Subject: Flying-wing survey drone for our hire fleet

Hello,

We hire out survey equipment to quarries, foresters and road builders, and need an electric flying-wing drone that photographs land from the air. Hirers are gentle with neither cases nor landings, so one broken outer part or electrical unit must not cost us the aircraft. We would take 100 a year, at about 8,000 euros each without the camera.

It carries our mapping camera: 60 mm wide, 64 long, 44 high, 280 g, with a 40 mm lens reaching 22 mm below and a 1/4-20 thread in the rear face. Later payloads go up to 0.6 kg. With our camera it should take off at 4.5 kg, the mass our catapults are set for, and fly for 2.7 hours at 14 m/s or more, drawing 107 W. Our chargers serve 22.2 V packs and our ground stations use 868 MHz.

The catapult's carriage pushes with up to 1000 N, through two fingers at 117 mm centres whose faces lean 15 degrees. A support pad lies 225 mm behind them. Guard posts leave 2.6 m for the span.

There is no runway. The landing place is often 80 m across, among trees, on turf or gravel, with 5 m/s of wind and up to 40 °C in full sun. The aircraft should be fit to fly again afterwards.

One person must be able to rig it with one small hand tool, and every piece must go into a case 1.3 m long inside. With the battery connected, the crew must be able to make the motor dead by hand while they check everything else. If the main supply fails in the air, it must still come down gently.

We assume you are equipped as others in your trade are: composites, moulding, machining, sheet metal, printing, woodwork, textiles and electronics, in house or close by, and the usual catalogue suppliers.

Regards,
Fleet purchasing

## Design

**What the aircraft has to survive**

- Launch: 1000 N on 4.5 kg gives 222 m/s². The 1.35 kg battery then pushes aft with 300 N. Each hook takes 500 N / cos 15° = 520 N.
- Recovery: I allow a 700 N opening shock, or 16 g.
- Touchdown at 5 m/s: I estimate 122 g on firm ground, so the battery presses down with 1620 N. I allow 310 N under each wing.

**Decisions**

1. **Coming down among trees: a parachute.** A belly landing needs no canopy, but a 1:12 glide over 15 m trees uses 180 m, and we have 80 m. The canopy is 1.6 m across. At 5.17 kg and 40 °C, the worst case, 5 m/s needs a drag coefficient of 50.7 N / (14.1 Pa × 2.0 m²) = 1.80. That means an annular canopy, which the parts list must still name; a plain round one (0.8) would sink at 7.5 m/s. Three cords meet 480 mm over the balance point, so the aircraft hangs level. Two springs of 4.7 N lift the lid into the airflow.

2. **A propeller that survives landing: behind, and folding.** The 356 mm propeller reaches 105 mm below the belly. In the nose, a blade folded aft could lie between belly and ground. At the tail both blades trail in free air, with their pivots above the belly. The controller brakes the motor before the lid opens.

3. **Area, span and energy.** A plan area of 0.61 m² carries 4.85 kg at 16 m/s with a lift coefficient of 0.5. The 2.3 m span leaves 150 mm to each guard post. Eighteen 21700 cells give 22.2 V × 15 Ah = 333 Wh, or 3.1 hours at 107 W.

4. **Getting it into the case: a centre body and two plug-on wings.** A split at the middle would also fit, but the joint would cut through the battery and camera bay. The joints therefore lie 222 mm from the middle. With its joiner, a wing is 1.03 m long across the span. The winglets plug on too, which keeps the case shallow.
   - A wing of about 0.7 kg at 16 g, 0.4 m out, bends the joint with about 45 N m. The 16/14 mm carbon joiner sees 45,000 / 166 mm³ = 270 MPa. The launch bends it aft harder, with 0.7 × 222 × 0.4 = 62 N m, or 370 MPa. The tube's strength has to be proved at that before release.
   - Carbon caps, 10 by 1 mm, carry the bending outboard. Where the socket ends they lie 28 mm apart, so they see at most 160 MPa.
   - One M4 screw from the belly locks each wing.

5. **Skins at this price: formed polycarbonate, 0.8 mm.** A 0.4 mm laminate would weigh about 0.7 kg for the 1.2 m² of skin, against 1.2 kg. But every skin would need hours of lay-up, which I judged too dear for 8,000 euros without costing it. As the mass misses 4.5 kg, the skins must become that laminate, in carbon: 4.85 - 0.5 = 4.35 kg, to be weighed. Glass, at 0.9 kg, would leave 4.55 kg. Polycarbonate also grows: a wing skin warmed by 40 K wants 2.2 mm more length than its carbon caps. Faced foam, 2 mm thick, therefore stiffens each wing skin behind the spar against buckling.

6. **A heavy battery in a thin body.** Two plywood walls, 100 mm apart, run from behind the nose to the tail, with bulkheads lapped across them. The battery lies between them on a mat and a floor. Four 5 mm ribs lead its 1620 N straight to the belly, 405 N each on average. A fixed stop takes the launch, and a lift-out gate takes the opening shock. The wing's tube passes behind the stop, so the battery never bears on it.

7. **Elevons without exposed linkage.** Full dynamic pressure at 23 m/s on a 590 by 35 mm elevon gives about 0.12 N m at the hinge. The drive is rated at 0.3 N m there. At its peak the servo's 0.75 N m, through a 17.1 mm horn and a 14 mm arm, gives 0.9 N m. Arm, rod and horn lie under the wing in a skid that meets the ground before they do. The hinge is a cloth strip, which also seals the gap.

8. **Motor.** At 0.45 N m and 7800 rpm it gives 368 W. With a 60 per cent propeller that leaves 221 W. Level flight with full payload takes 50.7 / 12 × 14 = 59 W of that, so it climbs at about (221 - 59) / 50.7 = 3.2 m/s. The propeller sits 12 mm behind the mounting face, on the motor's own bearings. Scoops feed cooling air, which leaves round the motor.

9. **Dead motor, live recovery.** A hand-pulled plug breaks the motor circuit only. The 6 V and 5 V supplies branch off ahead of it, so latch and elevons can be checked. A 3.7 V, 0.7 Ah cell backs up the autopilot and the parachute latch. The latch servo holds 9.4 N of spring force at 14 mm. With a friction of 0.3 it needs 0.04 N m, against 0.1 rated. A flagged pin blocks the latch on the ground.

10. **Camera.** It rests on gel bushes over a glass window, with 5.8 mm from lens to glass. It slides out aft once battery and gate are out. A 0.6 kg payload moves the balance point forward by 0.32 × 255 / 5.17 = 16 mm, which is the stable direction.

**Making, at 100 a year**

- Body and wing skins: polycarbonate, formed over one mould each and routed. None turns back under itself from the seam, so they draw freely. The elevons are cut from a hollow polycarbonate profile.
- Walls, bulkheads, ribs and webs: birch plywood, laser cut, with laps and tabs that place most of them without jigs.
- Hatches, covers, winglets, cowl, blocks, launch hooks and small frames: sintered PA12. It needs no tools, and injection moulds for some fifty shapes would not pay back here.
- Yoke, hub cap and heat sink: machined 6061-T6. Motor plate: laser-cut 6061-T6.
- Lenses: printed PETG. Pads, hinge strips and flag: laser-cut foam and cloth. Pushrods and lid springs: stainless wire. Safety pin: turned stainless steel. Circuit boards: FR4.
- Bought: carbon tubes and strips, motor, controller, servos, battery, parachute, autopilot, radio, blades, connectors and fasteners.

**Cables**

- The battery leads pass through the left bay wall to the power board, and the motor leads run aft along that wall. The phase wires pass a straight duct under the motor, wide enough for their plug.
- Wing leads pass the rib windows with their plugs on, and join the body by one connector at each root.
- The radio feeds two flexible whips on the left winglet. Each stands out 80 mm, near the quarter wave of 300 / 868 / 4 = 0.086 m.

**Assembly**

1. Slot and bond the plywood frame. Set it in the lower shell with ledges, root ribs, spar tube and trays.
2. Add the camera mount, parachute tub and cowl. Lay the cables and bond on the upper shell.
3. Fit the avionics tray, controller and motor. Mate the motor's plug at the tail hatch. Then fit the boards, radio, arming socket, covers, launch hooks and pitot tube.
4. Build each wing in its lower skin, with its root rib and tubes bonded while plugged on a jig. The same jig sets the root ribs, spar tube and sockets of every body, as a wing bonded up on its own body need not fit another. Close the wing, then fit elevon, servo and cover.
5. Fit camera, gate, battery, hatch, parachute and lid, then wings, winglets and propeller.

For service, the autopilot leaves on its belly tray, the controller with its heat sink, and the motor with its plate. Bonded to the shells, a broken launch hook, arming socket or pitot tube would cost the centre body, so these come off too. Each hook has its foot in a pocket of its block, where about 35 mm² pass on the 500 N at 14 MPa. Two M3 screws hold it, the rear one with about 290 N. The socket has two screws and a seat of its own on the skin. The tube is a push fit, as 16 g pull its 8 grams out with only 1.3 N.

**Check against the brief**

- Take-off mass 4.5 kg: missed. I expect 4.85 kg with the camera, mostly because of the skins. The same catapult energy then gives 4 per cent less speed.
- 2.7 hours at 107 W: the pack holds 3.1 hours at that draw, but I expect to miss both the 107 W and the 2.7 hours. At 4.85 kg, a 1:12 glide at 16 m/s takes 47.6 N / 12 × 16 / 0.6 = 106 W at the shaft alone. So it cruises at 14 m/s, for 47.6 / 12 × 14 / 0.6 = 93 W. With motor and controller at a guessed 80 per cent, and 10 W for camera, radio and autopilot, the pack then gives 93 / 0.8 + 10 = 126 W, for 333 / 126 = 2.6 hours. At 4.35 kg the shaft takes 42.7 / 12 × 14 / 0.6 = 83 W, and the pack still gives 83 / 0.8 + 10 = 114 W. Blades that reach 70 per cent in cruise, not 60, must bring this down to 71 / 0.8 + 10 = 99 W; the whole draw is to be tested.
- 14 m/s: designed for 16 m/s, but to save power it cruises at 14 m/s, with nothing in hand; to be tested.
- Payload 0.6 kg: the balance point moves 16 mm forward, and the elevon angle that trims this has to be worked out; mount and landing are to be tested.
- Span 2.6 m: met, 2.3 m. Case 1.3 m: met, as the longest piece, a wing with its joiner, measures 1.12 m from corner to corner.
- Catapult: hooks at 117 mm centres with 15° faces and a rest 225 mm behind fit it; strength at 1000 N is to be tested.
- 22.2 V and 868 MHz: met.
- Landing in 80 m, and flying again: to be tested. From 40 m up, a 5 m/s wind carries it 40 m.
- 40 °C and sun: to be tested. A diode in the 6 V converter would be tight, at an estimated 144 °C of 150, so the converter is a synchronous one, which needs none.
- One tool: met, a 2 mm hex key. One person rigging: to be tested.
- Motor dead by hand: met.
- Supply failure: latch and autopilot stay alive, but the elevons, the radio and the motor brake do not. The air must fold the blades; to be tested.
- One broken part: met for winglets, hatches, most plugged units, launch hooks, arming socket and pitot tube. Missed for the radio, airspeed sensor and backup cell, which have plugs but are glued into the centre body: screws or straps must hold them instead. To be tested for wings, as a spare must fit any body. Missed for the centre shells and what is bonded to them, such as the cowl: a broken one costs the centre body, and only wings and units pass to a spare. The cowl must be screwed on. As it also closes the tail, a frame has to be worked out that does so in its place and takes the screws, clear of the air ways and the motor's plug. The shells stay open: a patch repair has to be worked out, and the buyer asked whether a spare centre body would do.
- 8,000 euros: not costed. Formed skins, laser-cut frames, tool-free small parts and bought tubes serve it; laminated skins will not, so their lay-up must be costed before release.

One more limit: as the blades reach below the belly, the motor may run only in the air. A blade that strikes the ground or the catapult's carriage throws splinters, so the autopilot itself blocks the motor until half a second after the catapult's push has ended, 7 m on at 14 m/s, and again before the lid opens.

**Still too heavy, and too hard to mend**

The model that follows lacks five changes, and all of them hold up its release: the carbon skins, whose thinner wall moves frames, ledges and hinges; the better blades, which have to be found by trial; the screwed cowl; the mounts that let go of radio, airspeed sensor and backup cell; and the annular canopy in the parts list. The shells' repair is open as well.

design.py (build123d, millimetres) builds the pieces and their assembly, and ends with product, the parts list, where each made piece names the folder of its shop programs. Part 1 of 4:

FILE: design.py
import functools
import math
from bisect import bisect

from build123d import *

# Airframe pieces are drawn about one datum just ahead of the nose: x along the left wing, y aft, z up from the root chord plane.

UP, DOWN = 1, -1
LEFT, RIGHT = 1, -1
DATUM_Z = 54.4  # chord plane over the lowest point, the tip of the lower aerial

# Lines of the centre body. A row: x, leading edge, trailing edge, heights above and depths below the chord plane at STATIONS of the chord.
STATIONS = (0.02, 0.08, 0.18, 0.32, 0.5, 0.7, 0.87)
BODY_LINES = [
    (0, 15, 612, (18, 41.5, 63, 71.5, 61, 39, 17.5), (13, 25, 34, 39, 37, 29, 17.5)),
    (30, 25, 612, (16, 36.5, 57, 65.5, 57, 37.5, 17), (12, 23.5, 32.5, 37.5, 36, 29, 17.5)),
    (60, 51, 609, (12, 27, 42, 51, 49.5, 33.5, 15), (9.5, 19, 28, 33, 33, 29, 17.5)),
    (100, 101, 600, (9, 19.5, 30, 37.5, 38, 27, 12), (7.5, 14.5, 21, 26.5, 31, 29, 18.5)),
    (150, 158, 591, (8, 16.5, 24, 28, 27, 19, 9), (6.5, 12.5, 18, 22, 27.5, 26.5, 17)),
    (222, 213, 578, (7.5, 15, 20.5, 22, 19.5, 13.5, 7), (6.5, 12, 16.5, 18.5, 17, 12, 6)),
]  # the belly stays full under the parachute bay
ROOT_X, POD_END = BODY_LINES[-1][0], BODY_LINES[0][2]
POD_RISE = [(370, 0), (420, 2.5), (480, 16), (540, 35.5), (580, 49), (POD_END, 58.5)]  # y, height of the motor pod over the spine
POD_WIDTH, POD_FULLNESS = 32, 2.8
# Lines of the wing. A row: x, leading edge y and z, trailing edge y and z, scale of the root section's heights.
WING_LINES = [(ROOT_X, 213, 0, 578, 0, 1), (492, 350, 1, 591, 2, 0.66), (1078, 648, 6, 794, 15, 0.4)]
KINK_X, TIP_X = WING_LINES[1][0], WING_LINES[2][0]
# Lines of the winglet past its root. A row: x, leading edge y and z, chord, cant of the section, washout, scale of the heights.
WINGLET_LINES = [(1086, 653, 7.5, 142, 20, 3.5, 0.38), (1093, 662, 12, 135, 44, 2.5, 0.35), (1098, 675, 20, 124, 64, 1.5, 0.31),
                 (1102, 688, 30, 116, 67, 1, 0.28), (1126, 768, 93, 89, 67, 0, 0.21), (1148, 847, 157, 62, 67, 0, 0.14), (1149.5, 855, 160.5, 55, 67, 0, 0.08)]

SKIN = 0.8
NOSE_LAND = 0.2  # trimmed off the wing's leading edge
SEAM = 0.08  # half of the bond line between two skins
GLUE = 0.15  # bond line between a skin and what lies in it
UNDER = SKIN + GLUE  # depth at which frames and ledges begin
OVER = 0.15  # bond line of what lies on a skin
JOINT_GAP = 0.3  # to each side of a wing or winglet joint
HATCH_GAP, LEDGE, LEDGE_T, HATCH_T = 0.5, 5, 1.5, 1.5
WALL = 1.0  # printed walls
PLY, THICK_PLY = 2, 3
SLIP = 0.2  # play of a bonded tube or tab in a cut hole
LEAD_IN = 0.3

# Frames and wing joint
WALL_X, WALL_Y = 51, (70, 600)  # the bay walls run out to the tail, and carry the motor pod between them
BULKHEAD_Y, BULKHEAD_EAR = {"front": 178.5, "main": 364, "beam": 466.5, "rear": 485}, 56
BULKHEAD_T, LAP_Z = {"front": THICK_PLY, "main": PLY, "beam": THICK_PLY, "rear": PLY}, {"front": 8, "main": 18, "beam": 20, "rear": 8}
FLOOR_Z, TRAY_Z, FLOOR_TABS = -27, -15, [(210, 30), (282, 20), (322, 16)]  # top faces; a tab: y, length
FLOOR_RIB_Y, FLOOR_RIB_T = {"A": 191, "B": 236, "C": 282, "D": 327}, 5  # between floor and belly, under the pack
SPAR_Y, SPAR_TUBE, JOINER, JOINER_REACH = 352, (18, 16.1), (16, 14), 170
PIN_Y, PIN_TUBE, PIN_REACH = 485, (6, 4), 20
PLUG_Y, PLUG = 420, (18, 8, 12)
LOCK_X, LOCK_W, LOCK_DEPTH, LOCK_SCREW, LOCK_HOLE = 64, 14, 27.5, 25, 4.5
LOCK_NUT, LOCK_NUT_Z = (4, 7, 3.2, 5), -21  # ISO 10511 M4: thread, flats, heights of hexagon and nut
LAUNCH_HOOK, LAUNCH_DEPTH, LAUNCH_SOLE, LAUNCH_RAKE = (54, 63, 228, 262), 7, 12, 15  # stands under the belly; a finger of the catapult's carriage pushes on its rear face
LAUNCH_CHEEK = (220, 282, 15)  # bonded on the bay wall: front, rear, height
HOOK_SEAT, HOOK_SCREWS, HOOK_GRIP = 6, (236, 252), 4  # the hook's foot reaches that high over the belly, into its block; y of its screws, and what they clamp
LAUNCH_LUG, LAUNCH_REST, REST_T, REST_PEG, REST_PEGS = (251, -23, 22, 5), (-30, 30, 477, 497), 3.5, 4.8, [(-20, 491), (20, 491)]  # lug: y, z, length, height
ROOT_RIB_X = JOINT_GAP + GLUE + THICK_PLY / 2  # from the joint to the middle of a root rib
SPAR_LINE, CAP, SPAR_SHOE = ((228.5, 296), (1059.8, 678)), (10, 1), (30, 26, 20, 8)  # shoe: width, height, length of its cheeks, spigot
WING_RIB_X, RIB_FLANGE = {"A": 306, "B": 575, "C": 672, "D": 770, "E": 865, "F": 960}, 3.5
NOSE_LAP, NOSE_WALL = 9, 0.9
CORE, CORE_GAPS, CORE_FLANGE = 2, (2, 5), 2.5  # faced foam in each wing skin behind the spar; gaps to the cap and to the middle of the rear web
TIP_RIB_W, TIP_PIN_Y, TIP_PIN, TIP_PIN_DEPTH, TIP_MAGNET_Y, TIP_LEAD_Y = 17, (682, 732), (4, 28), 11, 715, 702
MAGNET, AERIAL_PLUG = (10, 3), (3.9, 6, 2)  # plug: diameter, length, diameter of its nose

HINGE_ENDS = ((494, 556), (1053, 747))
HINGE_GAP, HINGE_DEPTH, HINGE_STRIP, END_GAP = 0.6, 1.05, (13, 0.5), (1.2, 2)
ELEVON_SECTION = [(0.4, 1.3), (34.5, 1.3), (34.5, -0.5), (5, -7.2), (0.4, -1.3), (0.4, -0.3), (6.7, -0.3), (6.7, 0.3), (0.4, 0.3)]
ELEVON_HOLLOWS = [[(7.7, 0.3), (24, 0.3), (24, -1.8), (7.7, -5.5)], [(2, -1.4), (6.6, -1.4), (6.6, -5.7), (5.5, -5.9)]]
ELEVON_THROW = 25
HORN_AT, HORN_HOLE, HORN_T = 135, (2, -17), 2.5  # along the hinge; the hole aft of and under it
SERVO_AXIS, SERVO_TILT, SERVO_ARM = (-46, -8.6), 4, 14
SERVO, SERVO_OUTPUT_Y, SERVO_LUG = (35.5, 30, 10), 7, (6, 2)
ROD_D, ROD_LEG, ROD_BEND, ROD_HOLE, BUSH_D = 2, 10, 3, 2.05, 3
SKID_W, SKID_WALL = 16.8, 1.6  # a tunnel on the servo cover takes the ground before arm, rod and horn
SKID_OUTLINE = [(-80, -15), (-80, -23.8), (-58, -28.4), (-38, -28.4), (14, -23.3), (14, -15), (-1, -10.5), (-1, -5), (-30, -5)]  # aft of and under the hinge
SKID_TUNNEL = [(-60, 0), (-60, -24), (-54, -26.4), (-38, -26.4), (15, -21.2), (15, 0)]

# On the wings
TURBULATOR_X, TURBULATOR_AFT, TURBULATOR_HOOK = (450, 1074), 48, (1026, 24)  # behind the leading edge; where it turns aft at the tip, and how far
TURBULATOR, TURBULATOR_TOOTH = (3, 0.4), (8, 2)  # width, thickness; pitch, depth
LIGHT_X, LIGHT_W, LIGHT_BACK, LIGHT_DEPTH = 1064, 23, 12, 8  # a lens in the leading edge; its back is flat
LED = (3, 5, 3.8, 1)  # diameter, length, and those of the flange

# Hatches and covers. Sizes are x0, x1, y0, y1.
HATCH, HATCH_NOSE, HATCH_CORNER = (-44, 44, 113, 356), 100, 12
HATCH_SCREW_Y, HATCH_MAGNET_Y, SUNK_HEAD = 339, 128, 6.7  # ISO 10642 M3
HATCH_SLOT, HATCH_STUD = (-1, 1, 323, 332), (320, 2, 2, 8)  # the stud: y, width, height, length of its ramps; low, so that the bridle slides over it
TRAY, TRAY_CORNER, TRAY_LEDGE, TRAY_SCREWS = (-42, 42, 372, 474), 8, 4, [(x, y) for x in (-33, 33) for y in (383, 463)]  # in the belly
TAIL, TAIL_SCREWS = (-40, 40, 550, 592), [(x, y) for x in (-31, 31) for y in (559, 583)]  # in the belly, under the motor's plug
HATCH_SCOOP = (UP, 262, 298, 14, 9)  # side, front, rear, width, height
TAIL_SCOOP = (DOWN, 557, 585, 30, 8)
LID, LID_CORNER, LID_OPEN = (63, 186, 371, 533), 4, 60
TONGUE_X, TONGUE_W, TONGUE_REACH, TONGUE_T = (96, 164), 12, 5, 1.5
TETHER_AT, TETHER_DEPTH, TETHER_D = (146, 525.6), 2.6, 1.2
PACK_ROOM = 1  # left free round the packed canopy
SIDE_COVER, SPINE_COVER = (98, 148, 231, 336), (-16, 16, 391, 439)
SIDE_BORDER, SPINE_BORDER, COVER_CORNER, FRAME_T, SLEEVE = 14, 8, 4, 0.9, 1.5
COVER_VENTS, VENT_D = (123, 278.5, 6, 10, 7, 4), 1.5  # over the power board: middle, pitches, counts
COVER_LEDGE, HOOK_L, HOOK_W, HOOK_T, HOOK_INSET, BARB, BARB_BACK = 3, 9.5, 10, 1.2, 15, 0.8, 30
PRY_NOTCH = (3, 7)  # depth, width
RADOME, RADOME_H, LID_SLOT = (-12, 12, 393, 412), 4, (111, 125, 377, 379.5)
POD_SCOOP = (-27, 523, 573, 22, 12, 45)  # x, front, rear, width, height, lean
SCOOP_FOOT, SCOOP_FOOT_T = (-38, -16, 526, 588), 1.2
POD_VENT = (-33, -25, 545, 566)

# Parachute release
LATCH_AT, LATCH_Z, LATCH_ARM, LATCH_W, LATCH_T, LATCH_PLAY, LATCH_TURN = (142, 379), 16, 14, 7.5, 3, 0.3, 80
LATCH_LEAD_AT, LEAD_SLOT = (371.5, -8), (10, 5)  # y, z; the slot passes a servo plug of 7.9 x 2.6
LID_RIB, LID_RIB_SIZE = (86, 179, 381, 401), (1.6, 5.5)  # width, depth
LATCH_SERVO, LATCH_EARS = (23, 12, 26), (32, 28, 2, 7)  # ears: length, hole pitch, thickness, depth under the case's top
SPRINGS_AT = [(LATCH_AT[0] + x, 394) for x in (-20, 20)]  # one to each side of the keeper, which takes their force
SPRING_D, SPRING_WIRE, SPRING_FITTED, SPRING_FREE = 10, 0.7, 26, 44

# Safety pin and bridle
SAFETY_PIN_D, SAFETY_PIN_Z = (4.5, 8), (11, 80)  # shank and head; heights of tip and top
FLAG, FLAG_TURN, RING, RING_LEAN, PIN_PULL = (27, 118, 1), (-17, 26, 0), (16, 1.2), 20, 170  # ring: radius, wire
DETENT_RING, DETENT_Z, DETENT_SEAT, DETENT_NECK = (4, 1.5), 26.2, 6.8, 4.2  # an O-ring, bore and cord, grips a neck of the pin
ANCHOR_X, ANCHOR_Y, AFT_ANCHOR_Y, BRIDLE_HOLE, BRIDLE_D = 57, 304, 476, 6, 2
EYELET, EYELET_RIM = (3, 5, 10), (11, 1.4)  # bore, shank, length; diameter, height
ANCHOR_DEPTH, WASHER, KNOT_D = 16, (7, 3.2, 0.5), 5.5  # from the skin to the washer under which a leg is knotted
ANCHOR_DOVETAIL, AFT_ANCHOR, AFT_ANCHOR_LUG = (14, 26, 34, 56), (22, 26), (12, 6, 31)  # widths of top and foot, z of foot and top; width, z of foot; width, height, z
BRIDLE_ENTRY = (LID[0] + 5, LID[2] + 1)  # where the three legs pass under the lid
BALANCE_Y, BRIDLE_RISE, BRIDLE_STOW = 385, 480, 7  # taut, the legs meet that high over the centre of mass; width of their room beside the canopy

# Motor and propeller
MOTOR_Z, MOTOR_FACE, MOTOR_PLATE, PLATE_ARM, PLATE_HOLES = 34, 643, (48.8, 2), 10, 43
MOTOR_D, MOTOR_L, MOTOR_BASE, MOTOR_HOLES, SHAFT_D = 35, 44, 8, 25, 5
COWL_R = 25.5
COWL_LINES = [(POD_END + JOINT_GAP, 0), (618, 0.38), (625, 0.78), (632, 0.96), (638, 1), (MOTOR_FACE + MOTOR_PLATE[1], 1)]  # y, roundness
COWL_FOOT, COWL_SPIGOT, COWL_BOSS = 52, 8, (7, 5.5)  # boss round an insert: diameter, length
SPIGOT_X = 45  # the cowl's spigot fills the tail between the bay walls
COWL_TIP = 49  # its foot is cut off square before it runs out to a feather edge
COWL_BORE = [(596, 20.3), (POD_END, 20.3), (632, 23.5), (MOTOR_FACE, 23.5)]  # y, radius
COWL_LOBES = [(600, 17.5, 17, 16), (634, 13, 22, 9)]  # a further air way to each side below the motor: y, x, z, diameter
DUCT_W, DUCT_Z, DUCT_FRONT = 14, (6, 13), 598  # straight and open at both ends: it passes the motor's plug
MOTOR_PLUG, MOTOR_PLUG_AT = (12, 6, 13), (22, 571, -1)  # MR30: width, height, length of a half; where the halves meet
PROP_Y, PROP_D, PROP_PITCH, PROP_ANGLE = 655, 356, 203, 4
YOKE, PIVOT_X, PIVOT_D, BLADE_ROOT, ROOT_PLAY = (10, 14), 21, 3, (9, 8), 0.1
BLADE_LINES = [(32, 9), (45, 14), (65, 23), (90, 29), (115, 28), (140, 22), (160, 14), (172, 7.5), (PROP_D / 2, 2.5)]  # radius, chord
CAP_D, CAP_L, CAP_THREAD = 14, 10, 6
SINK_AT, SINK_BASE, SINK_CORNER, SINK_BLEND = (88, 581), (52, 50, 2), 7, 5.5
SINK_FINS = [(-24.5, 3, [(-21, 0), (-21, 5), (28, 29), (28, 0)]), (-5, 4, [(-25, 0), (-25, 11), (-19, 16), (28, 21), (34, 15), (34, 0)])]  # x, thickness, outline
ESC, ESC_AT, ESC_SCREW_X, ESC_PLATE = (30, 20, 6), (-4, -12), 11, 2
SINK_FOOT = (ESC_AT[0] - ESC[0] / 2, ESC_AT[0] + ESC[0] / 2, ESC_AT[1] - ESC[1] / 2, ESC_AT[1] + ESC[1] / 2, 2)
SINK_LIFT, SINK_SCREWS, SINK_WINDOW, SINK_OPENING = 1.7, [(-15, 3.5), (16.5, -16)], (-22, 11.6, -22.6, -1.4), (-22.5, 20, -22.8, 7)

# Equipment
PITOT_X, PITOT_Y, PITOT_D, PITOT_SOCKET, HOSE_D = 87, (22, 98), 8, (10, 72, 100), 3
ARMING_AT, ARMING, ARMING_LOOP = (119, 203), (24, 23, 3), (7, 8, 5)  # loop: half the spacing, radius, wire
ARMING_EARS, ARMING_SEAT = (36, 15), (42, 2)  # the socket's flange: width, half the spacing of its screws; its seat: width, lift over the skin
WHIPS = [((1082, 700), UP, (58, -20, 64)), ((1083, 702), DOWN, (48, 20, -53))]
WHIP_L, WHIP_D, FERRULE = 80, 1.5, (5, 11, 3.5)  # ferrule: diameter, length, depth in its seat; the whip is a jacketed strand, which bends aside on the ground
BATTERY, BATTERY_Y, STRAP, STRAP_Y = (66, 146, 66), 259, (20, 1.2), (207, 311)
BATTERY_LOOP, BATTERY_SOCKET_AT, XT60 = (15, 68, 16), (18, -9), (8, 16, 7)  # the pull loop's width, length, height; the plug's nose
BATTERY_PAD, STOP_T, STOP_TOP, STOP_TABS, GATE_W, GATE_TABS = (60, 52, 3), 5, 30, [(-17, 10), (23.5, 9)], 75, (18, 10)  # tabs: place, length
BATTERY_MAT = (62, 144, 3)
BATTERY_Z = FLOOR_Z + BATTERY_MAT[2]
CAMERA, CAMERA_Y, CAMERA_Z, LENS = (60, 64, 44), 130, 0, (40, 22)
WINDOW, WINDOW_HOLE, WINDOW_Z = (50, 2), 44, -30
DAMPER, CAMERA_DAMPERS, BRACKET_SCREWS = (10, 10), (39, 108, 156), (25.5, 168.5)
GEL_BUSH, GEL_NECK, GEL_SLEEVE, GEL_WASHER = (12, 4), 8, (4.5, 3.2), (12, 3.2, 0.8)
AUTOPILOT, AUTOPILOT_Y, RADIO, GPS, AIRSPEED = (52, 76, 20), 420, (40, 57, 12), (24, 36, 8), (10, 18, 22)
BACKUP, BACKUP_AT = (6, 42, 30), (-46.9, 279)
BOARD, BOARD_CORNER, BOARD_AT, BOARD_HOLES = (42, 92, 1.6), 3, (123, 283.5, -12), (34, 84)
BACKUP_BOARD, BACKUP_BOARD_AT, BACKUP_HOLES, RADIO_Y = (42, 32, 1.6), (-123, 253.5, -12), (34, 24), 300  # under the right cover


# The outer surface


def curve(knots, values, start=None, end=None):
    """The cubic spline through values, as a function; start and end are its slopes there, or None for a free end."""
    n, h = len(knots) - 1, [b - a for a, b in zip(knots, knots[1:])]
    rate = [(b - a) / d for a, b, d in zip(values, values[1:], h)]
    rows = [[0, 2, 1, 3 * rate[0]] if start is None else [0, 1, 0, start]]
    rows += [[h[i], 2 * (h[i - 1] + h[i]), h[i - 1], 3 * (h[i] * rate[i - 1] + h[i - 1] * rate[i])] for i in range(1, n)]
    rows += [[1, 2, 0, 3 * rate[-1]] if end is None else [0, 1, 0, end]]
    for above, row in zip(rows, rows[1:]):
        f = row[0] / above[1]
        row[1], row[3] = row[1] - f * above[2], row[3] - f * above[3]
    slope = [0] * (n + 2)
    for i in range(n, -1, -1):
        slope[i] = (rows[i][3] - rows[i][2] * slope[i + 1]) / rows[i][1]

    def value(at):
        i = min(max(bisect(knots, at) - 1, 0), n - 1)
        t = (at - knots[i]) / h[i]
        return values[i] + h[i] * t * (slope[i] + t * (3 * rate[i] - 2 * slope[i] - slope[i + 1] + t * (slope[i] + slope[i + 1] - 2 * rate[i])))

    return value


def steps(a, b, count):
    return [a + (b - a) * k / count for k in range(count + 1)]


def across(column, end=None):
    return curve([row[0] for row in BODY_LINES], [column(row) for row in BODY_LINES], 0, end)


SWEEP = (WING_LINES[1][1] - WING_LINES[0][1]) / (KINK_X - ROOT_X)
BODY_FRONT, BODY_REAR = across(lambda row: row[1], SWEEP), across(lambda row: row[2])
BODY_HEIGHTS = {side: [across(lambda row: row[3 if side == UP else 4][k]) for k in range(len(STATIONS))] for side in (UP, DOWN)}
POD = curve(*zip(*POD_RISE), 0)


@functools.cache
def aerofoil(x, side):
    """Leading edge, trailing edge (y, z each) and half thickness over the root of the chord fraction, at x."""
    if x <= ROOT_X:
        edges, heights = (BODY_FRONT(x), 0, BODY_REAR(x), 0), [h(x) for h in BODY_HEIGHTS[side]]
    else:
        a, b = WING_LINES[:2] if x <= KINK_X else WING_LINES[1:]
        *edges, size = (u + (v - u) * (x - a[0]) / (b[0] - a[0]) for u, v in zip(a[1:], b[1:]))
        heights = [size * h for h in BODY_LINES[-1][3 if side == UP else 4]]
    return *edges, curve([0, *map(math.sqrt, STATIONS), 1], [SEAM, *heights, SEAM + SKIN])


def surface(x, t, side):
    """The outside at x, where t runs from 0 at the leading edge to 1 at the trailing edge."""
    y0, z0, y1, z1, half = aerofoil(abs(x), side)
    y = y0 + (y1 - y0) * t * t
    pod = POD(y) * math.exp(-abs(x / POD_WIDTH) ** POD_FULLNESS) if side == UP and y > POD_RISE[0][0] else 0
    return Vector(x, y, z0 + (z1 - z0) * t * t + side * half(t) + pod)


def inward(x, t, side, depth):
    """The point that lies depth under the outside."""
    span, chord = surface(x + 0.01, t, side) - surface(x - 0.01, t, side), surface(x, t + 1e-4, side) - surface(x, t - 1e-4, side)
    return surface(x, t, side) - span.cross(chord).normalized() * side * depth


def height(x, y, side=UP, depth=0.0):
    """z of the outside over (x, y), or of the surface that lies depth under it."""
    u, v = x, y
    for _ in range(6 if depth else 1):
        y0, _, y1, _, _ = aerofoil(abs(u), side)
        point = inward(u, math.sqrt(max(v - y0, 0) / (y1 - y0)), side, depth)
        u, v = u + x - point.X, v + y - point.Y
    return point.Z


def spline(points):
    return Edge.make_spline(points, parameters=list(range(len(points))))


def ring(*runs):
    """A closed wire: a spline through each run of points, and lines from one run to the next."""
    edges = []
    for run, after in zip(runs, (*runs[1:], runs[0])):
        edges += [spline(run)] if len(run) > 1 else []
        edges += [Edge.make_line(run[-1], after[0])] if (run[-1] - after[0]).length > 1e-6 else []
    return Wire(edges)


CHORD_STEPS = [math.sin(a) / math.sin(1.2) for a in steps(0, 1.2, 36)]
BODY_STEPS = steps(0, ROOT_X - JOINT_GAP, 32)
WING_STEPS = [ROOT_X + JOINT_GAP, KINK_X, TIP_X - JOINT_GAP]


def lining(x, side, flat):
    """The inside of a skin at x, from leading to trailing edge; a flat one lies wholly in that plane."""
    points = [inward(x, t, side, SKIN) for t in CHORD_STEPS]
    if flat:
        points = [Vector(x, *tuple(inward(2 * x - p.X, t, side, SKIN))[1:]) for p, t in zip(points, CHORD_STEPS)]
    points[0].Z, points[-1].Y = surface(x, 0, side).Z, surface(x, 1, side).Y
    return points


def skin_section(x, side, flat):
    return ring([surface(x, t, side) for t in CHORD_STEPS], lining(x, side, flat)[::-1])


def body_skin(side):
    return Solid.make_loft([skin_section(x, side, abs(x) == BODY_STEPS[-1]) for x in [-x for x in BODY_STEPS[:0:-1]] + BODY_STEPS])


def wing_skin(side):
    return Solid.make_loft([skin_section(x, side, True) for x in WING_STEPS], ruled=True)


def grown(area, by):
    return area[0] - by, area[1] + by, area[2] - by, area[3] + by


def layer(area, top, bottom):
    """The solid over area (x0, x1, y0, y1) between two levels; a level is a height, or (side, depth under that skin)."""
    xs, ys = (steps(a, b, max(round((b - a) / 9), 5)) for a, b in (area[:2], area[2:]))
    run = lambda x, level: [Vector(x, y, height(x, y, *level) if isinstance(level, tuple) else level) for y in ys]
    return Solid.make_loft([ring(run(x, top), run(x, bottom)[::-1]) for x in xs])


def plan(area, corner):
    """A rounded rectangle in plan."""
    with BuildSketch(mode=Mode.PRIVATE) as outline:
        with Locations(((area[0] + area[1]) / 2, (area[2] + area[3]) / 2)):
            RectangleRounded(area[1] - area[0], area[3] - area[2], corner)
    return outline.sketch


def disc(x, y, d):
    return Pos(x, y) * Face(Wire.make_circle(d / 2))


def prism(outline, z0=-100, z1=150):
    return Solid.extrude(outline.faces()[0].moved(Pos(0, 0, z0)), (0, 0, z1 - z0))


def block(x0, x1, y0, y1, z0, z1):
    return Solid.make_box(x1 - x0, y1 - y0, z1 - z0, Plane((x0, y0, z0)))


def rod(d, start, way, length):
    return Solid.make_cylinder(d / 2, length, Plane(start, z_dir=way))


def on_skin(x, y, side=UP, lift=0.0):
    """The plane that touches the outside over (x, y), with its x across the aircraft."""
    point = lambda u, v: Vector(u, v, height(u, v, side))
    span = point(x + 1, y) - point(x - 1, y)
    return Plane(point(x, y), span, span.cross(point(x, y + 1) - point(x, y - 1)) * side).offset(lift)


def mid_height(x, y):
    return (height(x, y, UP) + height(x, y, DOWN)) / 2


def handed(part, hand):
    return part if hand == LEFT else mirror(part, Plane.YZ)


def both(place, even="y"):
    """A place on the left and its twin on the right, for a piece that is even about its own x, y or z."""
    plane, flip = Plane(place), lambda v: Vector(-v.X, v.Y, v.Z)
    return [plane.location, Plane(flip(plane.origin), flip(plane.x_dir) * (-1 if even == "x" else 1), flip(plane.z_dir) * (-1 if even == "z" else 1)).location]


def facing(at, way):
    return Plane(at, z_dir=way).location


# Places that follow from the lines

HINGE_A, HINGE_B = (Vector(x, y, height(x, y) - HINGE_DEPTH) for x, y in HINGE_ENDS)
HINGE_L = (HINGE_B - HINGE_A).length
HINGE_WAY = (HINGE_B - HINGE_A).normalized()
HINGE_SWEEP = math.degrees(math.atan2(HINGE_WAY.Y, HINGE_WAY.X))
HINGE_MIDDLE = (HINGE_A + HINGE_B) / 2
HINGE = Plane(HINGE_A, HINGE_WAY, HINGE_WAY.cross(surface(HINGE_MIDDLE.X, 1, UP) - HINGE_MIDDLE - Vector(0, 0, HINGE_DEPTH))).location
ARM_PLACE = HINGE * Pos(HORN_AT, *SERVO_AXIS)
SERVO_PLACE = ARM_PLACE * Pos(-5, 0, 0) * Rot(SERVO_TILT, 0, 0)  # the case's output face
SERVO_Y = SERVO_OUTPUT_Y - SERVO[1], SERVO_OUTPUT_Y
SERVO_SCREWS = [(-SERVO[0] - SERVO_LUG[0] / 2, SERVO_Y[0] + 6), (-8, SERVO_Y[1] + SERVO_LUG[0] / 2)]
SERVO_BAY = (-SERVO[0] - 8, 11, SERVO_Y[0] - 2, SERVO_Y[1] + 8)
ROD_RUN = Vector(0, HORN_HOLE[0] - SERVO_AXIS[0], HORN_HOLE[1] - SERVO_AXIS[1] + SERVO_ARM)
ROD_PLACE = ARM_PLACE * Pos(0, 0, -SERVO_ARM) * Rot(math.degrees(math.atan2(ROD_RUN.Z, ROD_RUN.Y)), 0, 0)
LID_A, LID_B = (Vector(x, LID[3], height(x, LID[3])) for x in LID[:2])
LID_WAY = (LID_B - LID_A).normalized()
LID_EXIT = Vector(0, -1, 0).rotate(Axis((0, 0, 0), -LID_WAY), LID_OPEN)
SAFETY_AT = (LATCH_AT[0], LATCH_AT[1] - LATCH_ARM)
SAFETY_HEAD, SAFETY_EYE = 6, 3
EYE_AT = Vector(*SAFETY_AT, SAFETY_PIN_Z[1] - SAFETY_HEAD / 2)
RING_PLACE = Pos(EYE_AT) * Rot(0, -RING_LEAN, 0) * Pos(0, 0, -RING[0])
FLAG_AT = (RING_PLACE * Rot(-120, 0, 0) * Pos(0, 0, RING[0])).position
LATCH_CASE_Z = LATCH_Z - 2.5  # top of the servo's case
LATCH_EAR_Z = LATCH_CASE_Z - LATCH_EARS[3]
LATCH_CASE_X = LATCH_AT[0] + (LATCH_SERVO[0] - LATCH_SERVO[1]) / 2
LATCH_SCREWS = [(LATCH_CASE_X + s * LATCH_EARS[1] / 2, LATCH_AT[1]) for s in (-1, 1)]
SPRING_TOPS = [round(height(*at) - 4) for at in SPRINGS_AT]
SINK_PLACE = on_skin(*SINK_AT, lift=SINK_LIFT).location
ARMING_PLACE = on_skin(*ARMING_AT, lift=ARMING_SEAT[1]).location
PROP_PLACE = Pos(0, PROP_Y, MOTOR_Z) * Rot(0, -PROP_ANGLE, 0)
MOTOR_SCREWS, PLATE_SCREWS = ([(d / 2 * math.cos(a), d / 2 * math.sin(a)) for a in (math.radians(45 + 90 * k) for k in range(4))] for d in (MOTOR_HOLES, PLATE_HOLES))
HATCH_SEAT_Z, HATCH_MAGNET_Z = round(height(0, HATCH_SCREW_Y) - 5), round(height(0, HATCH_MAGNET_Y) - 6)
DAMPER_Z, DAMPER_H = CAMERA_Z - THICK_PLY - GEL_BUSH[1], THICK_PLY + 2 * GEL_BUSH[1]
AUTOPILOT_DAMPERS = [(i * 20, AUTOPILOT_Y + j * 30) for i in (-1, 1) for j in (-1, 1)]
TRAY_SEATS, TAIL_SEATS = ([(x, y, round(height(x, y, DOWN) + 4.5, 1)) for x, y in screws] for screws in (TRAY_SCREWS, TAIL_SCREWS))
HATCH_SCREW_Z = round(height(0, HATCH_SCREW_Y + SUNK_HEAD / 2) - 0.1, 1)  # its head lies wholly under the crown
ANCHORS_AT = [(ANCHOR_X, ANCHOR_Y), (-ANCHOR_X, ANCHOR_Y), (0, AFT_ANCHOR_Y)]
ANCHOR_PLACES = [on_skin(*at, lift=OVER).location for at in ANCHORS_AT]
GATE_Y, STOP_Y = (BATTERY_Y + s * (BATTERY[1] / 2 + BATTERY_PAD[2] + t / 2) for s, t in ((-1, THICK_PLY), (1, STOP_T)))
BATTERY_PLUG_AT = Vector(BATTERY_SOCKET_AT[0], BATTERY_Y + BATTERY_SOCKET_AT[1], BATTERY_Z + BATTERY[2] + XT60[2] + 1)
SPAR_WAY = (Vector(SPAR_LINE[1]) - Vector(SPAR_LINE[0])).normalized()
BRACKET_Y = CAMERA_Y + CAMERA[1] / 2
LAUNCH_BELLY = height(LAUNCH_HOOK[0], LAUNCH_HOOK[3], DOWN)
HOOK_SEATS = [(hand * sum(LAUNCH_HOOK[:2]) / 2, y, round(LAUNCH_BELLY + HOOK_SEAT, 1)) for hand in (LEFT, RIGHT) for y in HOOK_SCREWS]
BOARD_SCREWS, BACKUP_SCREWS = ([(at[0] + i * holes[0] / 2, at[1] + j * holes[1] / 2) for i in (-1, 1) for j in (-1, 1)] for at, holes in ((BOARD_AT, BOARD_HOLES), (BACKUP_BOARD_AT, BACKUP_HOLES)))
RADIO_POSTS = [(x, RADIO_Y + s * (RADIO[1] / 2 - 4)) for x, _ in BACKUP_SCREWS[::2] for s in (-1, 1)]
LIGHT_EDGE = surface(LIGHT_X, 0, UP)
LIGHT_WAY = (LIGHT_EDGE - surface(KINK_X, 0, UP)).cross(Vector(0, 0, 1)).normalized()  # out of the leading edge
LED_PLACE = Plane(LIGHT_EDGE - LIGHT_WAY * (LIGHT_DEPTH - GLUE) + Vector(0, 0, 0.6), Vector(0, 0, 1).cross(LIGHT_WAY), LIGHT_WAY).location
GPS_Y = (SPINE_COVER[2] + SPINE_COVER[3]) / 2
GPS_Z = round(height(0, SPINE_COVER[3]) - 5)  # its top
WHIP_FEED = Vector(TIP_X + 3.5, TIP_LEAD_Y - 0.5, mid_height(TIP_X, TIP_LEAD_Y))
TETHER_EYE = Vector(*TETHER_AT, height(*TETHER_AT, UP, TETHER_DEPTH))


def spar_y(x):
    (x0, y0), (x1, y1) = SPAR_LINE
    return y0 + (y1 - y0) * (x - x0) / (x1 - x0)


def hinge_y(x, ahead=0.0):
    return HINGE_A.Y + (x - HINGE_A.X) * HINGE_WAY.Y / HINGE_WAY.X - ahead / HINGE_WAY.X


def whip_place(at, side, way):
    return facing(Vector(*at, height(TIP_X, at[1] - 3, side) + 1.5), way)


# Outlines in plan


def hatch_plan(by):
    x0, x1, y0, y1 = grown(HATCH, by)
    with BuildSketch(mode=Mode.PRIVATE) as outline:
        with BuildLine():
            EllipticalCenterArc((0, HATCH[2] + HATCH_NOSE), x1, HATCH_NOSE + by, start_angle=180, arc_size=180)
            FilletPolyline((x1, HATCH[2] + HATCH_NOSE), (x1, y1), (x0, y1), (x0, HATCH[2] + HATCH_NOSE), radius=HATCH_CORNER + by)
        make_face()
    return outline.sketch


def tray_plan(area, by=0.0):
    return plan(grown(area, by), TRAY_CORNER + by)


def pitot_notch(by=0.0):
    ends = [Vector(x, BODY_FRONT(x)) for x in (PITOT_X - PITOT_SOCKET[0] / 2, PITOT_X + PITOT_SOCKET[0] / 2)]
    with BuildSketch(mode=Mode.PRIVATE) as outline:
        SlotCenterPoint((ends[0] + ends[1]) / 2, ends[1], 9 + 2 * by)
    return outline.sketch


def servo_opening(by=0.0):
    x0, x1, y0, y1 = SERVO_BAY
    centre = (SERVO_PLACE * Pos(0, 0, -9)).position
    return Pos(centre.X, centre.Y) * Rot(0, 0, HINGE_SWEEP) * plan(grown((x0, x1, y0, y1), by), 4 + by)


def light_notch(by=0.0):
    along = Vector(0, 0, 1).cross(LIGHT_WAY)
    corner = lambda u, v: tuple(LIGHT_EDGE + along * u + LIGHT_WAY * v)[:2]
    back, front = LIGHT_BACK / 2 + by, LIGHT_W - LIGHT_BACK / 2 + by
    with BuildSketch(mode=Mode.PRIVATE) as outline:
        Polygon(corner(-back, -LIGHT_DEPTH - by), corner(-front, LIGHT_DEPTH), corner(front, LIGHT_DEPTH), corner(back, -LIGHT_DEPTH - by), align=None)
        fillet(outline.vertices(), 2)
    return outline.sketch


def wing_plan(beyond=0.0):
    """With the notches for elevon and light; beyond is how far it passes root, tip and trailing edge."""
    x0, x1 = HINGE_A.X - END_GAP[0], HINGE_B.X + END_GAP[1]
    root, tip = WING_STEPS[0] - beyond, WING_STEPS[-1] + beyond
    front = lambda x: (x, surface(x, 0, UP).Y + NOSE_LAND)
    rear = lambda x: (x, surface(x, 1, UP).Y + beyond)
    with BuildSketch(mode=Mode.PRIVATE) as outline:
        Polygon(front(root), front(KINK_X), front(tip), rear(tip), rear(x1), (x1, hinge_y(x1, HINGE_GAP)), (x0, hinge_y(x0, HINGE_GAP)), rear(x0), rear(KINK_X), rear(root), align=None)
        add(light_notch(), mode=Mode.SUBTRACT)
    return outline.sketch


def right_of(area):
    return -area[1], -area[0], *area[2:]


def about(at, by):
    return grown((at[0], at[0], at[1], at[1]), by)


LAUNCH_SPIGOT = (LAUNCH_HOOK[0] - 0.4, LAUNCH_HOOK[1] + 0.4, LAUNCH_HOOK[2] - 3, LAUNCH_HOOK[3] + 4)


def upper_openings():
    sink, arming = SINK_PLACE.position, (ARMING_PLACE * Pos(0, 0, -ARMING_SEAT[1] - 0.55)).position
    return {
        "front hatch": hatch_plan(HATCH_GAP),
        "parachute lid": plan(grown(LID, HATCH_GAP), LID_CORNER + HATCH_GAP),
        **{name: plan(grown(area, SLEEVE + OVER), COVER_CORNER + SLEEVE + OVER) for name, area in (("left cover", SIDE_COVER), ("right cover", right_of(SIDE_COVER)), ("spine cover", SPINE_COVER))},
        "pod vent": plan(POD_VENT, 3.5),
        "heat sink window": Pos(sink.X, sink.Y) * plan(SINK_OPENING, 2),
        "arming socket": plan((arming.X - 18, arming.X + 18, arming.Y - 9.5, arming.Y + 9.5), 3.5),
        "safety pin hole": disc(*SAFETY_AT, SAFETY_PIN_D[0] + 1),
        **{f"bridle hole {k + 1}": disc(*at, BRIDLE_HOLE) for k, at in enumerate(ANCHORS_AT)},
        "pitot notch": pitot_notch(),
    }


def lower_openings():
    return {
        "camera window": disc(0, CAMERA_Y, WINDOW_HOLE),
        **{f"{name} lock screw hole": disc(hand * LOCK_X, SPAR_Y, 6) for name, hand in (("left", LEFT), ("right", RIGHT))},
        **{f"{name} launch slot": plan(grown(area, GLUE), 2 + GLUE) for name, area in (("left", LAUNCH_SPIGOT), ("right", right_of(LAUNCH_SPIGOT)))},
        "avionics tray": tray_plan(TRAY, HATCH_GAP),
        "tail hatch": tray_plan(TAIL, HATCH_GAP),
        **{f"launch rest hole {k + 1}": disc(*at, REST_PEG + SLIP) for k, at in enumerate(REST_PEGS)},
        "pitot notch": pitot_notch(),
    }


# Skins


def shell(side, openings):
    with BuildPart() as part:
        add(body_skin(side))
        add([prism(outline) for outline in openings.values()], mode=Mode.SUBTRACT)
    return part.part


def make_upper_shell():
    return shell(UP, upper_openings())


def make_lower_shell():
    return shell(DOWN, lower_openings())


@functools.cache
def wing_panel(side):
    with BuildPart() as part:
        add(wing_skin(side))
        add(prism(wing_plan(0.2)), mode=Mode.INTERSECT)
        if side == DOWN:
            add(prism(servo_opening(HATCH_GAP)), mode=Mode.SUBTRACT)
    return part.part


def make_upper_wing_skin(hand=LEFT):
    return handed(wing_panel(UP), hand)


def make_lower_wing_skin(hand=LEFT):
    return handed(wing_panel(DOWN), hand)


def nose_section(x):
    """A channel that lies in the leading edge and laps NOSE_LAP on each skin."""
    front, _, rear, _, _ = aerofoil(abs(x), UP)

    def run(side, depth, start):
        points = []
        for t in steps(*(math.sqrt(y / (rear - front)) for y in (start, NOSE_LAP - depth / 2)), 6):
            u = x
            for _ in range(4):
                u += x - inward(u, t, side, depth).X
            points.append(Vector(x, *tuple(inward(u, t, side, depth))[1:]))
        return points

    return ring(run(DOWN, UNDER, 0)[:0:-1] + run(UP, UNDER, 0), run(UP, UNDER + NOSE_WALL, 1.4)[::-1], run(DOWN, UNDER + NOSE_WALL, 1.4))


ROOT_FACE = ROOT_RIB_X + THICK_PLY / 2 + GLUE  # from the joint to what butts on a root rib
NOSE_STRIPS = {"body": (ROOT_FACE - ROOT_X, PITOT_X - 12, 36), "shoulder": (PITOT_X + 12, ROOT_X - ROOT_FACE, 12), "inner": (ROOT_X + ROOT_FACE, KINK_X - GLUE, 3),
               "middle": (KINK_X + GLUE, WING_RIB_X["D"] - GLUE, 3), "outer": (WING_RIB_X["D"] + GLUE, LIGHT_X - LIGHT_W / 2, 3)}  # from, to, steps


@functools.cache
def nose_strip(name):
    with BuildPart() as part:
        add(Solid.make_loft([nose_section(x) for x in steps(*NOSE_STRIPS[name])]))
    return part.part


def make_nose_strip(name, hand=LEFT):
    return handed(nose_strip(name), hand)


# Frames: flat plates that stand between the skins


def standing(a, b):
    """The place of an upright plate on the line from a to b in plan: its x runs along that line, its y is up."""
    way = (Vector(b) - Vector(a)).normalized()
    return Plane(a, way, way.cross(Vector(0, 0, 1))).location


def between_skins(a, b, thickness, depth=UNDER, straight=False, marks=None):
    """The outline of that plate, depth under both skins."""
    place, length = standing(a, b), (Vector(b) - Vector(a)).length
    marks = marks or [length * (1 - math.cos(k)) / 2 for k in steps(0, math.pi, 24)]
    level = lambda u, side: side * min(side * height(*tuple((place * Pos(u, 0, w)).position)[:2], side, depth) for w in (-thickness / 2, thickness / 2))
    top, bottom = ([Vector(u, level(u, side)) for u in marks] for side in (UP, DOWN))
    return Face(Wire.make_polygon(bottom + top[::-1]) if straight else ring(bottom, top[::-1]))


def along_y(x, y0, y1):
    return (x, y0), (x, y1)


BAY_WALL_LINE = along_y(WALL_X, *WALL_Y)
ROOT_RIB_LINES = [along_y(ROOT_X + s * ROOT_RIB_X, 220, 556) for s in (-1, 1)]
SOCKET_RIB_X, KINK_RIB_X = ROOT_X + JOINER_REACH - THICK_PLY, KINK_X - THICK_PLY / 2
RIBS = {**dict.fromkeys(WING_RIB_X.values(), PLY), SOCKET_RIB_X: THICK_PLY, KINK_RIB_X: THICK_PLY}  # x and thickness of the ribs that cross the spar
REAR_WEB_AHEAD = HINGE_STRIP[0] / 2 + PLY / 2 + 0.5
REAR_WEB_LINE = [(x, hinge_y(x, REAR_WEB_AHEAD)) for x in (KINK_X + 1, SPAR_LINE[1][0])]
SPAR_STEPS = [*steps(SPAR_LINE[0][0], KINK_X, 6), *steps(KINK_X, SPAR_LINE[1][0], 10)[1:]]
SPAR_WINDOWS = [(x, round(14 - x / 160)) for x in (532, 623, 721, 817, 912, 1008)]  # x, height
SHOE_AT = Vector(ROOT_X + ROOT_FACE, spar_y(ROOT_X + ROOT_FACE), round(mid_height(*SPAR_LINE[0]), 1))
WALL_WINDOWS = [(130, 8, 56, 36), (240, 5, 64, 34), (BATTERY_PLUG_AT.Y + 2, 39.5, 26, 19), (321, 2, 18, 32), (417, 8, 76, 28), (512, 3, 32, 14),
                (MOTOR_PLUG_AT[1], 0, 18, 8)]  # y, z, length, height; the third passes the battery's leads and their XT60 plug, the last the controller's leads and their MR30 socket
REAR_WINDOW, BEAM_Z, BAY_LEADS = (70, -8, 14), 12, (43.5, 22, 7, 14)  # ways for hoses and camera lead: x, z, width, height
BAY_W = 2 * WALL_X - PLY - SLIP  # of the plates between the bay walls


def dovetail(by=0.0):
    """Of a front anchor block in its bay wall: y and z."""
    top, foot, z0, z1 = ANCHOR_DOVETAIL
    return [(ANCHOR_Y - foot / 2 - by, z0 - by), (ANCHOR_Y + foot / 2 + by, z0 - by), (ANCHOR_Y + top / 2 + by, z1), (ANCHOR_Y - top / 2 - by, z1)]


def make_bay_wall():
    with BuildPart() as part:
        with BuildSketch():
            add(between_skins(*BAY_WALL_LINE, PLY))
            with Locations((-WALL_Y[0], 0)):
                with Locations((SPAR_Y, 0)):
                    Circle((SPAR_TUBE[0] + SLIP) / 2, mode=Mode.SUBTRACT)
                Polygon(*dovetail(SLIP / 2), align=None, mode=Mode.SUBTRACT)
                with Locations((ANCHOR_Y, ANCHOR_DOVETAIL[2])):
                    RectangleRounded(14, 20, 4, mode=Mode.SUBTRACT)  # the bridle's knot lies here, open to the battery bay
                for y, z, length, high in WALL_WINDOWS:
                    with Locations((y, z)):
                        RectangleRounded(length, high, min(7, high / 3), mode=Mode.SUBTRACT)
                for y, z, length, high in [LAUNCH_LUG, *((y, FLOOR_Z - PLY / 2, length, PLY) for y, length in FLOOR_TABS), *((STOP_Y, z, STOP_T, high) for z, high in STOP_TABS)]:
                    with Locations((y, z)):
                        Rectangle(length + SLIP, high + SLIP, mode=Mode.SUBTRACT)
                for name, y in BULKHEAD_Y.items():
                    with Locations((y, LAP_Z[name])):
                        Rectangle(BULKHEAD_T[name] + SLIP, 80, align=(Align.CENTER, Align.MIN), mode=Mode.SUBTRACT)
        extrude(amount=PLY / 2, both=True)
    return part.part


def bulkhead_line(name):
    return (-BULKHEAD_EAR, BULKHEAD_Y[name]), (BULKHEAD_EAR, BULKHEAD_Y[name])


def bulkhead(name, windows, leads=False, anchor=False):
    """Half-lapped over both bay walls. A window: width, bottom, top."""
    with BuildPart() as part:
        with BuildSketch():
            add(between_skins(*bulkhead_line(name), BULKHEAD_T[name]))
            with Locations((BULKHEAD_EAR, 0)):
                with Locations(*[(s * WALL_X, LAP_Z[name] + SLIP) for s in (-1, 1)]):
                    Rectangle(PLY + SLIP, 80, align=(Align.CENTER, Align.MAX), mode=Mode.SUBTRACT)
                for width, z0, z1 in windows:
                    with Locations((0, (z0 + z1) / 2)):
                        RectangleRounded(width, z1 - z0, 3, mode=Mode.SUBTRACT)
                if leads:
                    with Locations(*[(s * BAY_LEADS[0], BAY_LEADS[1]) for s in (-1, 1)]):
                        RectangleRounded(*BAY_LEADS[2:], 3, mode=Mode.SUBTRACT)
                if anchor:
                    with Locations((0, AFT_ANCHOR_LUG[2])):
                        Rectangle(AFT_ANCHOR_LUG[0] + SLIP, AFT_ANCHOR_LUG[1] + SLIP, mode=Mode.SUBTRACT)
        extrude(amount=BULKHEAD_T[name] / 2, both=True)
    return part.part


def make_front_bulkhead():
    return bulkhead("front", [(LENS[0] + 4, FLOOR_Z + 1, 10), (CAMERA[0] + 4, CAMERA_Z - 1, 90), (2 * HATCH[1] + 8, 47, 90)], leads=True)


def make_main_bulkhead():
    return bulkhead("main", [(76, -10, 36)])


def make_rear_bulkhead():
    return bulkhead("rear", [REAR_WINDOW], anchor=True)


def make_anchor_beam():
    """The aft anchor block hangs between it and the rear bulkhead, so that both are loaded in their planes."""
    return bulkhead("beam", [(4 * BULKHEAD_EAR, -60, BEAM_Z)], anchor=True)


def anchor_bore(place):
    """Seats of eyelet and washer, and the cord's way between them."""
    down = (0, 0, -1)
    return [place * rod(EYELET[1] + 0.1, (0, 0, 1), down, EYELET[2] + 1.5), place * rod(EYELET[0], (0, 0, 0), down, ANCHOR_DEPTH + 1), place * rod(WASHER[0] + SLIP, (0, 0, -ANCHOR_DEPTH), down, 10)]


@functools.cache
def anchor_block():
    """Dovetailed through a bay wall, with a cheek bonded on the wall's outer face."""
    face, foot = WALL_X + (PLY + SLIP) / 2, ANCHOR_DOVETAIL[2]
    with BuildPart() as part:
        with BuildSketch(Plane.YZ.offset(WALL_X - 4)):
            Polygon(*dovetail(), align=None)
        extrude(amount=ANCHOR_X - WALL_X + 10)
        add(block(face, face + 2, ANCHOR_Y - 22, ANCHOR_Y + 22, foot + 0.5, 55))
        add(layer((WALL_X - 8, ANCHOR_X + 10, ANCHOR_Y - 26, ANCHOR_Y + 26), 80, (UP, UNDER)), mode=Mode.SUBTRACT)
        add(block(0, HATCH[1] + LEDGE + 0.3, 0, POD_END, height(HATCH[1] + LEDGE, ANCHOR_Y + 10, UP, UNDER + LEDGE_T + 0.3), 80), mode=Mode.SUBTRACT)  # passes under the hatch ledge
        add(anchor_bore(ANCHOR_PLACES[0]), mode=Mode.SUBTRACT)
    return part.part


def make_anchor_block(hand=LEFT):
    return handed(anchor_block(), hand)

def make_aft_anchor_block():
    """With a lug through the anchor beam and the rear bulkhead."""
    (width, foot), (lug_w, lug_h, lug_z) = AFT_ANCHOR, AFT_ANCHOR_LUG
    front, rear = BULKHEAD_Y["beam"] + THICK_PLY / 2, BULKHEAD_Y["rear"] - PLY / 2
    with BuildPart() as part:
        add(block(-width / 2, width / 2, front + SLIP / 2, rear - SLIP / 2, foot, 60))
        add(block(-lug_w / 2, lug_w / 2, front - THICK_PLY, rear + PLY, lug_z - lug_h / 2, lug_z + lug_h / 2))
        add(layer(about(ANCHORS_AT[2], 14), 80, (UP, UNDER)), mode=Mode.SUBTRACT)
        add(anchor_bore(ANCHOR_PLACES[2]), mode=Mode.SUBTRACT)
    return part.part


@functools.cache
def launch_block():
    """Keyed into a bay wall, with a pocket over the belly's slot for the foot of the launch hook."""
    (x0, x1, y0, y1), (front, rear, cheek), (y, z, length, high) = LAUNCH_HOOK, LAUNCH_CHEEK, LAUNCH_LUG
    belly, area = LAUNCH_BELLY, (WALL_X - 2, x1 + 8, front - 4, rear + 4)
    with BuildPart() as part:
        with BuildSketch(Plane.YZ.offset(WALL_X + (PLY + SLIP) / 2)):
            Polygon((front, belly - 5), (rear, belly - 5), (rear, belly + cheek / 2), (y1 + 4, belly + cheek), (front + 12, belly + cheek), (front, belly + cheek / 2), align=None)
        extrude(amount=x1 + 3 - WALL_X)
        add(block(WALL_X - PLY / 2 + SLIP, x0, y - length / 2, y + length / 2, z - high / 2, z + high / 2))
        add(layer(area, (DOWN, UNDER), -60), mode=Mode.SUBTRACT)
        add(prism(plan(grown(LAUNCH_SPIGOT, SLIP / 2), 2 + SLIP / 2), -61, HOOK_SEATS[0][2]), mode=Mode.SUBTRACT)
        add([rod(4, seat, (0, 0, 1), 5) for seat in HOOK_SEATS[:2]], mode=Mode.SUBTRACT)
    return part.part


@functools.cache
def launch_hook():
    """Screwed into its block from below, so that a broken one is changed. Its rear face slants in under the catapult's finger, which so holds the aircraft down.
    Nothing stands out behind it: when the carriage stops, the finger leaves level and touches nothing. Its front is a ramp for the landing."""
    x0, x1, y0, y1 = LAUNCH_HOOK
    belly, rake = LAUNCH_BELLY, math.tan(math.radians(LAUNCH_RAKE))
    sole = belly - LAUNCH_DEPTH
    with BuildPart() as part:
        add(prism(plan(LAUNCH_SPIGOT, 2), -50, HOOK_SEATS[0][2]))
        add(layer(grown(LAUNCH_SPIGOT, 3), (DOWN, 0), -60), mode=Mode.SUBTRACT)
        with BuildSketch(Plane.YZ.offset(x0)) as hook_side:
            Polygon((y0, belly + 3), (y0, belly), (y1 - LAUNCH_SOLE, sole), (y1 + LAUNCH_DEPTH * rake, sole), (y1 - 3 * rake, belly + 3), align=None)
            fillet(hook_side.vertices().group_by(Axis.Y)[0], 1)
        extrude(amount=x1 - x0)
        for x, y, z in HOOK_SEATS[:2]:
            add([rod(3.4, (x, y, z), (0, 0, -1), 20), rod(6.2, (x, y, z - HOOK_GRIP), (0, 0, -1), 20)], mode=Mode.SUBTRACT)
    return part.part


def make_launch_block(hand=LEFT):
    return handed(launch_block(), hand)


def make_launch_hook(hand=LEFT):
    return handed(launch_hook(), hand)


def make_launch_rest():
    """The carriage's third point, under the rear bulkhead: it takes the nose-up moment of the stroke. Two pegs place it in the belly."""
    with BuildPart() as part:
        add(layer(grown(LAUNCH_REST, 2), (DOWN, -OVER), (DOWN, -OVER - REST_T)))
        add(prism(plan(LAUNCH_REST, 8)), mode=Mode.INTERSECT)
        add([rod(REST_PEG, (x, y, height(x, y, DOWN) - 1), (0, 0, 1), 3) for x, y in REST_PEGS])
    return part.part


def make_battery_floor():
    """Tabbed into both bay walls, with slots for straps, gate, stop and ribs."""
    front, rear = BULKHEAD_Y["front"] + (THICK_PLY + SLIP) / 2, BULKHEAD_Y["main"] - (PLY + SLIP) / 2
    with BuildPart() as part:
        with BuildSketch():
            for y, length, width in [((front + rear) / 2, rear - front, BAY_W), *((*tab, 2 * WALL_X + PLY) for tab in FLOOR_TABS)]:
                with Locations((0, y)):
                    Rectangle(width, length)
            with Locations(*[(s * (BATTERY[0] + STRAP[1]) / 2, y) for s in (-1, 1) for y in STRAP_Y]):
                RectangleRounded(3, STRAP[0] + 2, 1, mode=Mode.SUBTRACT)
            for y, thickness in ((GATE_Y, THICK_PLY), (STOP_Y, STOP_T), *((y, FLOOR_RIB_T) for y in FLOOR_RIB_Y.values())):
                with Locations(*[(s * GATE_TABS[0], y) for s in (-1, 1)]):
                    Rectangle(GATE_TABS[1] + SLIP, thickness + SLIP, mode=Mode.SUBTRACT)
        extrude(amount=-PLY)
    return part.part


def floor_tabs(z=FLOOR_Z):
    with BuildSketch(mode=Mode.PRIVATE) as tabs:
        with Locations(*[(s * GATE_TABS[0], z) for s in (-1, 1)]):
            Rectangle(GATE_TABS[1], 2 * PLY)
    return tabs.sketch


def floor_rib_line(letter):
    return (-BAY_W / 2, FLOOR_RIB_Y[letter]), (BAY_W / 2, FLOOR_RIB_Y[letter])


def make_floor_rib(letter):
    """From wall to wall, bonded on the belly and tabbed into the floor: at touchdown the pack bears through it on the ground."""
    with BuildPart() as part:
        with BuildSketch():
            add(between_skins(*floor_rib_line(letter), FLOOR_RIB_T))
            with Locations((BAY_W / 2, FLOOR_Z - PLY)):
                Rectangle(2 * BAY_W, 200, align=(Align.CENTER, Align.MIN), mode=Mode.SUBTRACT)
            add(Pos(BAY_W / 2, 0) * floor_tabs(FLOOR_Z - PLY - SLIP))
        extrude(amount=FLOOR_RIB_T / 2, both=True)
    return part.part


def make_battery_stop():
    """Takes the pack's 300 N at launch into floor and walls, clear of the spar tube."""
    with BuildPart() as part:
        with BuildSketch():
            with Locations((0, FLOOR_Z)):
                Rectangle(BAY_W, STOP_TOP - FLOOR_Z, align=(Align.CENTER, Align.MIN))
            for z, high in STOP_TABS:
                with Locations((0, z)):
                    Rectangle(2 * WALL_X + PLY, high)
            add(floor_tabs())
            with Locations(*[(s * 40, 4) for s in (-1, 1)]):
                RectangleRounded(10, 28, 4, mode=Mode.SUBTRACT)  # ways for the leads
        extrude(amount=STOP_T / 2, both=True)
    return part.part


def make_battery_gate():
    """Stops the pack ahead, across the front bulkhead's window. It stands in the floor, the hatch keeps it there, and it lifts out for the camera."""
    top = height(9, GATE_Y, UP, HATCH_T + 0.5)
    with BuildPart() as part:
        with BuildSketch():
            with Locations((0, FLOOR_Z)):
                Rectangle(GATE_W, BATTERY[2], align=(Align.CENTER, Align.MIN))
                RectangleRounded(24, round(top - FLOOR_Z, 1), 4, align=(Align.CENTER, Align.MIN))
            add(floor_tabs())
            with Locations((0, round(top) - 13)):
                Circle(8, mode=Mode.SUBTRACT)  # for a finger
        extrude(amount=THICK_PLY / 2, both=True)
    return part.part


def make_battery_pad(size=BATTERY_PAD):
    with BuildPart() as part:
        with BuildSketch():
            RectangleRounded(*size[:2], 4)
        extrude(amount=size[2] / 2, both=True)
    return part.part


def root_rib(line, shoe):
    """A window: y, length, height."""
    with BuildPart() as part:
        with BuildSketch():
            add(between_skins(*line, THICK_PLY))
            with Locations((-line[0][1], 0)):
                for y, z, d in [(SPAR_Y, 0, SPAR_TUBE[0]), (PIN_Y, 0, PIN_TUBE[0]), *[(SHOE_AT.Y, SHOE_AT.Z, SPAR_SHOE[3])] * shoe]:
                    with Locations((y, z)):
                        Circle((d + SLIP) / 2, mode=Mode.SUBTRACT)
                with Locations((PLUG_Y, 0)):
                    Rectangle(PLUG[0] + SLIP, PLUG[1] + SLIP, mode=Mode.SUBTRACT)
                for y, length, high in [(256, 36, 14) if shoe else (290, 60, 20), (453, 30, 12)]:
                    with Locations((y, mid_height(line[0][0], y))):
                        SlotOverall(length, high, mode=Mode.SUBTRACT)
        extrude(amount=THICK_PLY / 2, both=True)
    return part.part


def make_body_root_rib():
    return root_rib(ROOT_RIB_LINES[0], False)


def make_wing_root_rib():
    return root_rib(ROOT_RIB_LINES[1], True)


def rib_line(x):
    """From the nose strip to the rear web, or where there is none, to near the trailing edge."""
    return along_y(x, surface(x + RIBS[x] / 2, 0, UP).Y + NOSE_LAP + SLIP, hinge_y(x, REAR_WEB_AHEAD) + 0.6 if x > KINK_X else surface(x, 1, UP).Y - 20)


def rib_tubes(x):
    """y and diameter."""
    return [(SPAR_Y, SPAR_TUBE[0])] * (x < ROOT_X + JOINER_REACH) + [(PIN_Y, PIN_TUBE[0])] * (x < KINK_X)


def core_edges(x):
    """Front and rear."""
    return spar_y(x) + (CAP[0] / 2 + CORE_GAPS[0]) / SPAR_WAY.X, hinge_y(max(x, KINK_X), REAR_WEB_AHEAD + CORE_GAPS[1])


def rib_windows(x):
    """y, length and height of the windows between spar and tubes. The leads pass through them with their plugs."""
    room = lambda y: height(x, y, UP, UNDER) - height(x, y, DOWN, UNDER) - 2 * (RIB_FLANGE if y < spar_y(x) else CORE + GLUE + CORE_FLANGE)
    deep = [y for y in range(round(rib_line(x)[0][1]) + 6, round(rib_line(x)[1][1]) - 8) if room(y) > LEAD_SLOT[1] + 1]
    ends = [deep[0], *(y + s * (d / 2 + 6) for y, d in sorted([(spar_y(x), CAP[0]), *rib_tubes(x)]) for s in (-1, 1)), deep[-1]]
    windows = []
    for a, b in zip(ends[::2], ends[1::2]):
        marks = steps(a - 3, b + 3, math.ceil((b - a) / 60)) if b - a > 15 else []
        windows += [((u + v) / 2, round(v - u - 6), math.floor(min(room(u + 5), room(v - 5), v - u - 8))) for u, v in zip(marks, marks[1:])]
    return windows


def lap(own, other, way):
    """Width of the slot in a plate of thickness own for another that crosses it; way is the swept one's direction."""
    return (other + own * way.Y) / way.X + SLIP
